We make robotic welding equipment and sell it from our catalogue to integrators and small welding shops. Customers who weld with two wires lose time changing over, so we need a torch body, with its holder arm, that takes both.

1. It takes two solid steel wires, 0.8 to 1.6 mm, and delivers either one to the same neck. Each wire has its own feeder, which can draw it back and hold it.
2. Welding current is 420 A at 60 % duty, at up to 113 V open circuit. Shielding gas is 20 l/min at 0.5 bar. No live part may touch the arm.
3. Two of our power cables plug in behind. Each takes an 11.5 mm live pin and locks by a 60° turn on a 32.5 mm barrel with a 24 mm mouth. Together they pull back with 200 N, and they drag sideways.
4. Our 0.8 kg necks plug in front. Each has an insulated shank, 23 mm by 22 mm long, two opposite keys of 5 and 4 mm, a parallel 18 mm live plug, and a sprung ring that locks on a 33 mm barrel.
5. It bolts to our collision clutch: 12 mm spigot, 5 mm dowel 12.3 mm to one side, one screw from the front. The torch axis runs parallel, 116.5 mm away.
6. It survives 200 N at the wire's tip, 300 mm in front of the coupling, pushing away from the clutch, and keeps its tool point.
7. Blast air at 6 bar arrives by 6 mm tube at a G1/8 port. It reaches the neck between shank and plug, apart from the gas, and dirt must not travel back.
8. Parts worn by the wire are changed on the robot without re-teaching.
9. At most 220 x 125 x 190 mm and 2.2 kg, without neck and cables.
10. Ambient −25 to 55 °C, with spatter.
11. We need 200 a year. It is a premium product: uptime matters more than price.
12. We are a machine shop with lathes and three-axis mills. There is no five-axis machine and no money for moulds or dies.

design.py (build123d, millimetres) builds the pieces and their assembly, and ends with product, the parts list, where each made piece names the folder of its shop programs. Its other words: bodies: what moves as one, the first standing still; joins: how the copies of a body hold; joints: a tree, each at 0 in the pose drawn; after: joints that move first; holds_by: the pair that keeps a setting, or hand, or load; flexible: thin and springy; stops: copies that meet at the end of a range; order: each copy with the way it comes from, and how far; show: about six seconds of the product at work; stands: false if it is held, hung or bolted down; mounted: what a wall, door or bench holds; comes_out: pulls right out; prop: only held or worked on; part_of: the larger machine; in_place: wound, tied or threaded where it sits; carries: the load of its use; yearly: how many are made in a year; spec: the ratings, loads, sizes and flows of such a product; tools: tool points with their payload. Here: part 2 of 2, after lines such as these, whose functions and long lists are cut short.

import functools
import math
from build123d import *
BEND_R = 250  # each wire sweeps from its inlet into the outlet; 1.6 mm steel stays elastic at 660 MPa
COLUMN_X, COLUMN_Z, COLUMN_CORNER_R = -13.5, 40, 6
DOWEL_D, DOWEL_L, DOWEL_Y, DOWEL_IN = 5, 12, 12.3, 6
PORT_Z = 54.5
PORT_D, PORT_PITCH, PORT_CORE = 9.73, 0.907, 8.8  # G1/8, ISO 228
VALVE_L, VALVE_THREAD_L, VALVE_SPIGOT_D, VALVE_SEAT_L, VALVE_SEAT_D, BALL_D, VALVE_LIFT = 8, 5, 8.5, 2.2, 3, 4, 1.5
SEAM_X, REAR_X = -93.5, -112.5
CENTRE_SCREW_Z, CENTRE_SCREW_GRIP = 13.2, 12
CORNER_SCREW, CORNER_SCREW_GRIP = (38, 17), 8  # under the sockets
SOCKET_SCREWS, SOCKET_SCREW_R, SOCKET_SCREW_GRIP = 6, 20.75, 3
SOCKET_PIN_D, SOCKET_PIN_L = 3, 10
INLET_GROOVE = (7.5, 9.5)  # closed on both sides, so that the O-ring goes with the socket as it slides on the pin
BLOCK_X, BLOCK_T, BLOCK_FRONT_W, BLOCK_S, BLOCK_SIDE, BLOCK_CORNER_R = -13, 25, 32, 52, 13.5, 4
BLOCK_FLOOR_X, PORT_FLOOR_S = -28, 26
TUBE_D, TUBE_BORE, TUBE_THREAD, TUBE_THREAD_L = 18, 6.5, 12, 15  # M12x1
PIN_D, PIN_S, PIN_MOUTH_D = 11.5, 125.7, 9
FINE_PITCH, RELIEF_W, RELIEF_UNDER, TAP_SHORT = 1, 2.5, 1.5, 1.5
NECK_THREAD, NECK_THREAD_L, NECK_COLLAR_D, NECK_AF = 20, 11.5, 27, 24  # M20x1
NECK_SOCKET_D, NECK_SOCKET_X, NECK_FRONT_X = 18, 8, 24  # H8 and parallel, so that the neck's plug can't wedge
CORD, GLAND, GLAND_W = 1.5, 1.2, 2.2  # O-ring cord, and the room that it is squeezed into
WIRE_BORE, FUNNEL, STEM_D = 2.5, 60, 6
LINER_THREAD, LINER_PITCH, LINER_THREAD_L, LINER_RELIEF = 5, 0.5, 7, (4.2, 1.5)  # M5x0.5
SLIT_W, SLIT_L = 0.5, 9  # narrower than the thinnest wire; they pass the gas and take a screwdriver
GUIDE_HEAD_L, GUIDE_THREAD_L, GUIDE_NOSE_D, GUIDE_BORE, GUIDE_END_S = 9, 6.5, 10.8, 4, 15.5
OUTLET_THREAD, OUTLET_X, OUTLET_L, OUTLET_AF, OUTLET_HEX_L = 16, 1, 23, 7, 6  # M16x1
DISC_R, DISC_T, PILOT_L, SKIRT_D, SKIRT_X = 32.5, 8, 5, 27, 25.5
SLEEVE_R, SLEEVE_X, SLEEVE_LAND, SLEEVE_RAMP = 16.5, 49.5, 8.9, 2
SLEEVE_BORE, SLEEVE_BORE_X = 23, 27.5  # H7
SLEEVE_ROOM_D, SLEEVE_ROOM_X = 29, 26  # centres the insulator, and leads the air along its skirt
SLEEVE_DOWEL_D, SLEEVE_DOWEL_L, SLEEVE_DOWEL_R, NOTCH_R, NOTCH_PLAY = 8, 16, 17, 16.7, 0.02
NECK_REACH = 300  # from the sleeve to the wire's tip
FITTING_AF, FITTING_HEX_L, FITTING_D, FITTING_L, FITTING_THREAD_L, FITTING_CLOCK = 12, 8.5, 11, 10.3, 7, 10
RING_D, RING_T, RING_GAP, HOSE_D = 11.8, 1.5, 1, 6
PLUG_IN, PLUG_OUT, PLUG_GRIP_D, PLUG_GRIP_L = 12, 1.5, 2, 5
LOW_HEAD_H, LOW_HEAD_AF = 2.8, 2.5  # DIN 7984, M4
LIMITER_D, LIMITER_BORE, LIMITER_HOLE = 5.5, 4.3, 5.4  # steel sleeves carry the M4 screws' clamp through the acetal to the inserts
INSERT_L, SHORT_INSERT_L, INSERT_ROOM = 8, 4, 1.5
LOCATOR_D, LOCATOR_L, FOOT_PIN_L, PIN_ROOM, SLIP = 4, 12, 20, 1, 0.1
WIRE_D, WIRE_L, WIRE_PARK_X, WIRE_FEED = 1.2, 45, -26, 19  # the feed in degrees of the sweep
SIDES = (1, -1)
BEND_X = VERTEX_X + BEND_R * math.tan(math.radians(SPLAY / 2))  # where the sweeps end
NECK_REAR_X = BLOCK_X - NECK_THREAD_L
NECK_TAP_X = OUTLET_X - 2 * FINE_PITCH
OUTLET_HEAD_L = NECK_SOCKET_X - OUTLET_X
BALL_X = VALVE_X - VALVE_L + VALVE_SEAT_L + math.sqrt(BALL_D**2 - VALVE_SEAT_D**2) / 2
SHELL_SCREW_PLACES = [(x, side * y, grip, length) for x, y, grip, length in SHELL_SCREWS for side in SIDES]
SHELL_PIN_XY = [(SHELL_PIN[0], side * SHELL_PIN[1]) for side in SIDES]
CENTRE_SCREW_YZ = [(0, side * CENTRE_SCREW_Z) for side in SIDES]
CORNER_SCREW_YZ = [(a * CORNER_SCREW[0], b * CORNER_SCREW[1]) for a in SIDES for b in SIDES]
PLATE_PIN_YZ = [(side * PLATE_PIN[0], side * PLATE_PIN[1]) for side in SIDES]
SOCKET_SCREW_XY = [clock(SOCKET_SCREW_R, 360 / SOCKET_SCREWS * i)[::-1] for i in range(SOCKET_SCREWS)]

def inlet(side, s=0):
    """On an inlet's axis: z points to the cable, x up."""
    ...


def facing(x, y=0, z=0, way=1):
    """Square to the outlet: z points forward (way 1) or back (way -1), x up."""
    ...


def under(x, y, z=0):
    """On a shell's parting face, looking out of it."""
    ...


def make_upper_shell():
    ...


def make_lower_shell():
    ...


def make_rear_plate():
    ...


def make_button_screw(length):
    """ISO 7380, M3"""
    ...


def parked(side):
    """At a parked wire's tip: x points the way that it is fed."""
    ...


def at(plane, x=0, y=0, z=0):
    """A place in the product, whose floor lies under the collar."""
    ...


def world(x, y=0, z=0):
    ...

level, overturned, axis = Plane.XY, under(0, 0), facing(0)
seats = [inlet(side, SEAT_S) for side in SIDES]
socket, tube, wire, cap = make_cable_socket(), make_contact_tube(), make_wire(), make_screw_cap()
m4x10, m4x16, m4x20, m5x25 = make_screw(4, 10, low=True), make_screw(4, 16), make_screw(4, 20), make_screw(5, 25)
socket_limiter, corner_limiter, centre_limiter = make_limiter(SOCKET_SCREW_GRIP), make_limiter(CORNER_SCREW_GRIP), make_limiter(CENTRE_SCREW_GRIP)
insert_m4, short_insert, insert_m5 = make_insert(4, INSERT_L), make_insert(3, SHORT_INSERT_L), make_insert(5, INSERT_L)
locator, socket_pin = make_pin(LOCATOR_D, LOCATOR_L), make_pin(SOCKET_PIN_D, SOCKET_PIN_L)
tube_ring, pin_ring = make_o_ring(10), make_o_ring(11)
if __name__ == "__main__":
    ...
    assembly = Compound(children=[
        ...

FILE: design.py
        *[at(inlet(side, BLOCK_S - GLAND_W / 2)) * tube_ring for side in SIDES],  # Tube O-ring
        *[at(seat, z=sum(INLET_GROOVE) / 2) * pin_ring for seat in seats],  # Inlet O-ring
        at(level) * make_upper_shell(),  # Upper shell-1
        at(overturned) * make_lower_shell(),  # Lower shell-1
        *[at(under(x, y)) * short_insert for x, y, _, _ in SHELL_SCREW_PLACES],  # Shell insert
        *[at(under(x, y, -grip)) * make_button_screw(length) for x, y, grip, length in SHELL_SCREW_PLACES[:2]],  # Collar screw
        *[at(under(x, y, -grip)) * make_button_screw(length) for x, y, grip, length in SHELL_SCREW_PLACES[2:]],  # Lobe screw
        *[at(level, x, y, -LOCATOR_L / 2) * locator for x, y in SHELL_PIN_XY],  # Shell pin
        at(level) * make_rear_plate(),  # Rear plate-1
        *[at(facing(SEAM_X - LOCATOR_L / 2, y, z)) * locator for y, z in PLATE_PIN_YZ],  # Plate pin
        *[at(facing(SEAM_X, y, z, -1)) * insert_m4 for y, z in CENTRE_SCREW_YZ + CORNER_SCREW_YZ],  # Plate insert
        *[at(facing(SEAM_X, y, z, -1)) * centre_limiter for y, z in CENTRE_SCREW_YZ],  # Centre limiter
        *[at(facing(SEAM_X, y, z, -1)) * corner_limiter for y, z in CORNER_SCREW_YZ],  # Corner limiter
        *[at(facing(SEAM_X - CENTRE_SCREW_GRIP, y, z, -1)) * m4x20 for y, z in CENTRE_SCREW_YZ],  # Centre screw
        *[at(facing(SEAM_X - CORNER_SCREW_GRIP, y, z, -1)) * m4x16 for y, z in CORNER_SCREW_YZ],  # Corner screw
        *[at(seat) * socket for seat in seats],  # Cable socket
        *[at(seat, 0, side * SOCKET_SCREW_R, -SOCKET_PIN_L / 2) * socket_pin for seat, side in zip(seats, SIDES)],  # Socket pin
        *[at(seat, x, y) * insert_m4 for seat in seats for x, y in SOCKET_SCREW_XY],  # Socket insert
        *[at(seat, x, y) * socket_limiter for seat in seats for x, y in SOCKET_SCREW_XY],  # Socket limiter
        *[at(seat, x, y, SOCKET_SCREW_GRIP) * m4x10 for seat in seats for x, y in SOCKET_SCREW_XY],  # Socket screw
        *[at(seat, x, y, SOCKET_SCREW_GRIP + LOW_HEAD_H) * cap for seat in seats for x, y in SOCKET_SCREW_XY],  # Screw cap
        *[at(facing(SEAM_X - CENTRE_SCREW_GRIP - 4, y, z, -1)) * cap for y, z in CENTRE_SCREW_YZ],  # Screw cap
        *[at(parked(side)) * wire for side in SIDES],  # Welding wire
    ])


def copies(name, *numbers):
    return [f"{name}-{n}" for n in numbers]


def thread(male, d, start, end, pitch=FINE_PITCH):
    return {"male": male, "d": d, "pitch": pitch, "from": list(start), "to": list(end)}


def made(folder, material, finish, **more):
    return {"folder": folder, "material": material, "finish": finish, **more}


def o_ring(inner):
    return {"bought": f"ORING {inner}x{CORD}", "material": "rubber FKM", "finish": "black rubber"}


def grooved_pin(d, length, grams):
    return {"bought": f"grooved pin ISO 8745 {d} x {length}, half-length taper grooved", "material": "stainless steel 303", "finish": "stainless steel", "grams": grams}


def limiter(length):
    return {"bought": f"compression limiter for M4, {LIMITER_BORE} x {LIMITER_D} x {length}", "material": "steel", "finish": "zinc steel", "grams": round(0.073 * length, 2)}


ACETAL, BLACK = "acetal (POM)", "#2b2d30 plastic"
FITTING = "push-in pneumatic fitting G1/8, 6 mm tube, straight, short, with sealing ring, 10 bar"
VALVE = "screw-in check valve cartridge G1/8, soft seat, opens at 0.5 bar, 10 bar"
FORWARD, BACK, ABOVE, BELOW = [1, 0, 0], [-1, 0, 0], [0, 0, 1], [0, 0, -1]
OUT = {side: list(inlet(side).z_dir) for side in SIDES}
AIR_IN, AIR_OUT = world(COLUMN_X + FITTING_THREAD_L - 1, 0, PORT_Z), world(SLEEVE_BORE_X + 2, 0, NECK_SOCKET_D / 2)
GAS_OUT = world(NECK_FRONT_X - 3, 0, STEM_D)

product = {
    "name": "Two-wire robotic welding torch body with holder arm",
    "yearly": 200,
    "part_of": "arc welding robot with two wire feeders",
    "stands": False,
    "mounted": ["Holder arm-1"],
    "pieces": {
        "Holder arm": made("holder_arm", "aluminium 6061-T6", "anodised aluminium"),
        "Upper shell": made("upper_shell", ACETAL, BLACK),
        "Lower shell": made("lower_shell", ACETAL, BLACK),
        "Rear plate": made("rear_plate", ACETAL, BLACK),
        "Cable socket": made("cable_socket", ACETAL, BLACK),
        "Insulator": made("insulator", "phenolic laminate", "#6b3d22 plastic"),
        "Contact tube": made("contact_tube", "copper", "copper", threads=[thread(True, TUBE_THREAD, (0, 0, -RELIEF_W), (0, 0, -TUBE_THREAD_L))]),
        "Junction block": made("junction_block", "brass C360", "brass", threads=[
            thread(False, NECK_THREAD, (BLOCK_X - GLAND_W, 0, 0), (BLOCK_FLOOR_X + TAP_SHORT, 0, 0)),
            *[thread(False, TUBE_THREAD, inlet(side, BLOCK_S - GLAND_W).origin, inlet(side, PORT_FLOOR_S + TAP_SHORT).origin) for side in SIDES]]),
        "Neck seat": made("neck_seat", "copper", "copper", threads=[
            thread(True, NECK_THREAD, (0, 0, BLOCK_X - RELIEF_W), (0, 0, NECK_REAR_X)), thread(False, OUTLET_THREAD, (0, 0, NECK_SOCKET_X), (0, 0, NECK_TAP_X))]),
        "Guide tube": made("guide_tube", "brass C360", "brass", threads=[thread(True, LINER_THREAD, (0, 0, LINER_RELIEF[1]), (0, 0, LINER_THREAD_L), LINER_PITCH)]),
        "Guide collar": made("guide_collar", "brass C360", "brass", threads=[
            thread(True, TUBE_THREAD, (0, 0, 0), (0, 0, GUIDE_THREAD_L)), thread(False, LINER_THREAD, (0, 0, 0), (0, 0, LINER_THREAD_L + LINER_PITCH), LINER_PITCH)]),
        "Merging insert": made("merging_insert", "tool steel O1", "bright steel"),
        "Outlet guide": made("outlet_guide", "case-hardening steel 16MnCr5", "bright steel", threads=[thread(True, OUTLET_THREAD, (0, 0, 0), (0, 0, OUTLET_HEAD_L))]),
        "Coupling sleeve": made("coupling_sleeve", "stainless steel 303", "stainless steel"),
        "Air fitting body": {"bought": FITTING, "material": "brass", "finish": "nickel", "grams": 8, "threads": [thread(True, PORT_D, (0, 0, 0), (0, 0, -FITTING_THREAD_L), PORT_PITCH)]},
        "Air fitting release ring": {"bought": FITTING, "material": "pom", "finish": "#3f8fee plastic", "grams": 0.3},
        "Blanking plug": {"bought": "blanking plug for 6 mm push-in fittings", "material": "PBT", "finish": "black plastic", "grams": 0.5},
        "Valve body": {"bought": VALVE, "material": "brass", "finish": "brass", "grams": 2.7, "threads": [thread(True, PORT_D, (0, 0, VALVE_L), (0, 0, VALVE_L - VALVE_THREAD_L), PORT_PITCH)]},
        "Valve ball": {"bought": VALVE, "material": "stainless steel 420", "finish": "stainless steel", "grams": 0.26},
        "Contact band": {"bought": "louvre contact band for an 18 mm plug, silver-plated, 400 A", "material": "beryllium copper", "finish": "silver", "grams": 0.9, "flexible": True},
        "Mounting dowel": {"bought": f"ISO2338 {DOWEL_D}x{DOWEL_L}"},
        "Foot pin": {"bought": f"ISO2338 {LOCATOR_D}x{FOOT_PIN_L}"},
        "Shell pin": grooved_pin(LOCATOR_D, LOCATOR_L, 1.2),
        "Plate pin": grooved_pin(LOCATOR_D, LOCATOR_L, 1.2),
        "Socket pin": grooved_pin(SOCKET_PIN_D, SOCKET_PIN_L, 0.55),
        "Sleeve dowel": {"bought": f"ISO2338 {SLEEVE_DOWEL_D}x{SLEEVE_DOWEL_L}"},
        "Foot screw": {"bought": "ISO4762 M5x25"},
        "Collar screw": {"bought": "ISO7380 M3x20", "finish": "blackened steel"},
        "Lobe screw": {"bought": "ISO7380 M3x10", "finish": "blackened steel"},
        "Socket screw": {"bought": "low head socket cap screw DIN 7984 M4 x 10, hexagon socket 2.5", "material": "steel", "finish": "blackened steel", "grams": 1.6, "threads": [thread(True, 4, (0, 0, 0), (0, 0, -10), 0.7)]},
        "Corner screw": {"bought": "ISO4762 M4x16"},
        "Centre screw": {"bought": "ISO4762 M4x20"},
        "Socket limiter": limiter(SOCKET_SCREW_GRIP),
        "Corner limiter": limiter(CORNER_SCREW_GRIP),
        "Centre limiter": limiter(CENTRE_SCREW_GRIP),
        "Foot insert": {"bought": f"INSERT M5x{INSERT_L}"},
        "Shell insert": {"bought": f"INSERT M3x{SHORT_INSERT_L}"},
        "Plate insert": {"bought": f"INSERT M4x{INSERT_L}"},
        "Socket insert": {"bought": f"INSERT M4x{INSERT_L}"},
        "Screw cap": {"bought": "cover cap for M4 socket screws in 7.5 mm counterbores", "material": "TPE", "finish": "#8496a3 plastic", "grams": 0.06},
        "Air O-ring": o_ring(28.5),
        "Tube O-ring": o_ring(10),
        "Inlet O-ring": o_ring(11),
        "Seat O-ring": o_ring(20),
        "Block O-ring": o_ring(18),
        "Welding wire": {"bought": "welding wire G3Si1, 1.2 mm, the end that the feeder has pushed in", "material": "steel", "finish": "copper", "grams": 0.4, "prop": True},
    },
    "bodies": {
        "torch": ["Holder arm-1"],
        "wire A": ["Welding wire-2"],
        "wire B": ["Welding wire-1"],
        "ball": ["Valve ball-1"],
        "plug": ["Blanking plug-1"],
        "ring": ["Air fitting release ring-1"],
    },
    # M4 screws take 0.8 N m on their limiters; the M3 screws, which only close the seam, 0.15 N m (15 MPa under the head).
    # The M5 screws, whose inserts sit in acetal, take 1 N m; the copper contact tubes 10 N m, and the neck seat 20 N m.
    "joins": [
        ["Mounting dowel-1", "Holder arm-1", "press"],
        ["Foot pin-1", "Holder arm-1", "press"],
        ["Sleeve dowel-1", "Holder arm-1", "press"],
        ["Coupling sleeve-1", "Holder arm-1", "press"],
        ["Neck seat-1", "Insulator-1", "press"],  # in a jig that squares the disc's holes to the block
        *[[pin, "Lower shell-1", "press"] for pin in copies("Shell pin", 1, 2)],
        *[[pin, "Rear plate-1", "press"] for pin in copies("Plate pin", 1, 2) + copies("Socket pin", 1, 2)],
        *[[insert, "Upper shell-1", "press"] for insert in copies("Foot insert", 1, 4) + copies("Shell insert", 1, 2, 3, 4) + copies("Plate insert", 1, 3, 5)],
        *[[insert, "Lower shell-1", "press"] for insert in copies("Foot insert", 2, 3) + copies("Plate insert", 2, 4, 6)],
        *[[insert, "Rear plate-1", "press"] for insert in copies("Socket insert", *range(1, 13))],
        *[[sleeve, "Rear plate-1", "press"] for sleeve in copies("Centre limiter", 1, 2) + copies("Corner limiter", 1, 2, 3, 4)],
        *[[f"Socket limiter-{n + 1}", f"Cable socket-{n // SOCKET_SCREWS + 1}", "press"] for n in range(2 * SOCKET_SCREWS)],
        # The caps grip with a soft rim, and are prised out to reach their screws.
        *[[f"Screw cap-{n + 1}", f"Cable socket-{n // SOCKET_SCREWS + 1}", "press"] for n in range(2 * SOCKET_SCREWS)],
        *[[cap, "Rear plate-1", "press"] for cap in copies("Screw cap", 13, 14)],
    ],
    "joints": [
        # The feeders' rollers, outside, push and hold the wires; one at a time passes the junction, and runs on without end.
        *[{"name": f"feed {name}", "type": "hinge", "on": "torch", "moves": f"wire {name}", "at": world(BEND_X, side * BEND_R), "axis": [0, 0, side],
           "range": [0, WIRE_FEED], "holds_by": "load"} for name, side in (("A", -1), ("B", 1))],
        # The sprung rings that turn in the three bayonets belong to neck and cables, and are left out with them.
        {"name": "air valve", "type": "slide", "on": "torch", "moves": "ball", "at": world(BALL_X, 0, PORT_Z), "axis": FORWARD, "range": [0, VALVE_LIFT], "holds_by": "load"},
        {"name": "release", "type": "slide", "on": "torch", "moves": "ring", "at": world(COLUMN_X - FITTING_L, 0, PORT_Z), "axis": FORWARD, "range": [0, RING_GAP]},
        {"name": "unplug", "type": "slide", "on": "torch", "moves": "plug", "at": world(COLUMN_X - FITTING_L, 0, PORT_Z), "axis": BACK, "range": [0, PLUG_IN + 4], "comes_out": True, "after": {"release": RING_GAP}},
    ],
    "stops": [{"joint": "air valve", "at": lift, "between": ["Valve ball-1", "Valve body-1"]} for lift in (0, VALVE_LIFT)],
    "carries": [{"on": copies("Cable socket", 1, 2), "newtons": 200, "way": BACK}],  # the pull of both cables, which also drag sideways
    "tools": [{"on": "Coupling sleeve-1", "at": world(SLEEVE_X), "payload_kg": 0.8}],  # the neck, on its shoulder
    "order": [
        {"group": "core", "steps": [
            {"put": ["Junction block-1"]},
            *[{"put": [f"Guide collar-{n + 1}"], "from": OUT[side], "travel": 45} for n, side in enumerate(SIDES)],
            {"group": "seat", "steps": [
                {"put": ["Neck seat-1"]},
                {"put": ["Block O-ring-1"], "from": BACK, "travel": 15},
                {"put": ["Seat O-ring-1"], "from": FORWARD, "travel": 25}]},
            {"put": ["@seat"], "from": FORWARD, "travel": 20},
            {"put": ["Insulator-1"], "from": FORWARD, "travel": 40},
            {"put": ["Air O-ring-1"], "from": FORWARD, "travel": 30}]},
        {"group": "upper", "steps": [
            {"put": ["Upper shell-1"]},
            {"put": copies("Shell insert", 1, 2, 3, 4), "from": BELOW, "travel": 10},
            {"put": copies("Foot insert", 1, 4), "from": FORWARD, "travel": 20},
            {"put": copies("Plate insert", 1, 3, 5), "from": BACK, "travel": 12}]},
        {"group": "plate", "steps": [
            {"put": ["Rear plate-1"]},
            {"put": copies("Plate pin", 1, 2), "from": FORWARD, "travel": 10},
            {"put": copies("Centre limiter", 1, 2) + copies("Corner limiter", 1, 2, 3, 4), "from": FORWARD, "travel": 15},
            {"put": copies("Socket insert", *range(1, 7)) + ["Socket pin-1"], "from": OUT[1], "travel": 12},
            {"put": copies("Socket insert", *range(7, 13)) + ["Socket pin-2"], "from": OUT[-1], "travel": 12}]},
        {"group": "holder", "steps": [
            {"put": ["Holder arm-1"]},
            {"put": ["Mounting dowel-1", "Foot pin-1"], "from": BACK, "travel": 12},
            {"put": ["Sleeve dowel-1"], "from": BELOW, "travel": 20},
            {"put": ["Coupling sleeve-1"], "from": BACK, "travel": 60},
            {"put": ["Valve body-1", "Valve ball-1"], "from": BACK, "travel": 20},
            {"put": ["Air fitting body-1", "Air fitting release ring-1"], "from": BACK, "travel": 20},
            {"put": ["Blanking plug-1"], "from": BACK, "travel": 20}]},
        {"put": ["Lower shell-1"]},
        {"put": copies("Shell pin", 1, 2), "from": ABOVE, "travel": 10},
        {"put": copies("Foot insert", 2, 3), "from": FORWARD, "travel": 20},
        {"put": copies("Plate insert", 2, 4, 6), "from": BACK, "travel": 12},
        {"put": ["@core"], "from": ABOVE, "travel": 35},
        {"put": ["@upper"], "from": ABOVE, "travel": 35},
        {"put": copies("Collar screw", 1, 2) + copies("Lobe screw", 1, 2), "from": BELOW, "travel": 40},
        {"put": ["@plate"], "from": BACK, "travel": 25},
        {"put": copies("Centre screw", 1, 2) + copies("Corner screw", 1, 2, 3, 4), "from": BACK, "travel": 35},
        *[step for n, side in enumerate(SIDES) for step in (
            {"group": f"tube {n + 1}", "steps": [
                {"put": [f"Contact tube-{n + 1}"]},
                {"put": [f"Tube O-ring-{n + 1}"], "from": [-c for c in OUT[side]], "travel": 15}]},
            {"put": [f"@tube {n + 1}"], "from": OUT[side], "travel": 70})],
        *[step for n, side in enumerate(SIDES) for step in (
            {"group": f"socket {n + 1}", "steps": [
                {"put": [f"Cable socket-{n + 1}"]},
                {"put": [f"Inlet O-ring-{n + 1}"], "from": [-c for c in OUT[side]], "travel": 15},
                {"put": copies("Socket limiter", *range(6 * n + 1, 6 * n + 7)), "from": [-c for c in OUT[side]], "travel": 8}]},
            {"put": [f"@socket {n + 1}"], "from": OUT[side], "travel": 35},
            {"put": copies("Socket screw", *range(6 * n + 1, 6 * n + 7)), "from": OUT[side], "travel": 45},
            {"put": copies("Screw cap", *range(6 * n + 1, 6 * n + 7)), "from": OUT[side], "travel": 30})],
        {"put": copies("Screw cap", 13, 14), "from": BACK, "travel": 45},
        {"put": ["@holder"], "from": FORWARD, "travel": 65},
        {"put": copies("Foot screw", 1, 2, 3, 4), "from": FORWARD, "travel": 35},
        # The wear parts go in last, through the sleeve and the pins, and are changed the same way.
        {"group": "insert", "steps": [
            {"put": ["Merging insert-1"]},
            {"put": ["Merging insert-2"], "from": BELOW, "travel": 10}]},
        {"put": ["@insert"], "from": FORWARD, "travel": 90},
        {"put": ["Outlet guide-1"], "from": FORWARD, "travel": 55},
        {"put": ["Contact band-1"], "from": FORWARD, "travel": 45},
        *[{"put": [f"Guide tube-{n + 1}"], "from": OUT[side], "travel": 105} for n, side in enumerate(SIDES)],
        {"put": copies("Welding wire", 1, 2), "in_place": "threaded"},
    ],
    "show": [
        {"move": {"release": RING_GAP}, "seconds": 0.3},
        {"move": {"unplug": PLUG_IN + 4}, "seconds": 0.5},
        {"move": {"feed A": WIRE_FEED}, "seconds": 1.2},
        {"move": {"feed A": 0}, "seconds": 0.8},
        {"move": {"air valve": VALVE_LIFT}, "seconds": 0.3},
        {"move": {"air valve": 0}, "seconds": 0.3},
        {"move": {"feed B": WIRE_FEED}, "seconds": 1.2},
        {"move": {"feed B": 0, "unplug": 0}, "seconds": 1},
        {"move": {"release": 0}, "seconds": 0.4},
    ],
    # The body is passive, with no board or lead of its own: both power cables feed one live core with welding current
    # (420 A at 60 %) and shielding gas, and the neck's plug takes both on; the circuit closes through the arc, outside.
    # The core's 7 W leave through the housing and along the idle cable, which is shut at its feeder.
    # Blast air at 6 bar comes in at the push-in fitting, passes a check valve, and reaches the neck between its shank and its plug.
    "spec": {
        "grams": 1800,
        "celsius": [-25, 55],
        "mates": [["Holder arm-1", "G1/8"]],
        "loads": [{"on": "Coupling sleeve-1", "newtons": 200, "way": BELOW, "at": world(SLEEVE_X + NECK_REACH)}],  # a crash at the neck's tip, until the clutch yields
        "flows": [
            *[{"of": "argon and CO2", "bar": 0.5, "in": world(*inlet(side, PIN_S - 3).origin), "out": GAS_OUT, "bore": SLIT_W} for side in SIDES],
            {"of": "air", "bar": 6, "in": AIR_IN, "out": AIR_OUT, "open": {"air valve": VALVE_LIFT}, "shut": {"air valve": 0}, "bore": (SLEEVE_ROOM_D - SKIRT_D) / 2}],
    },
}
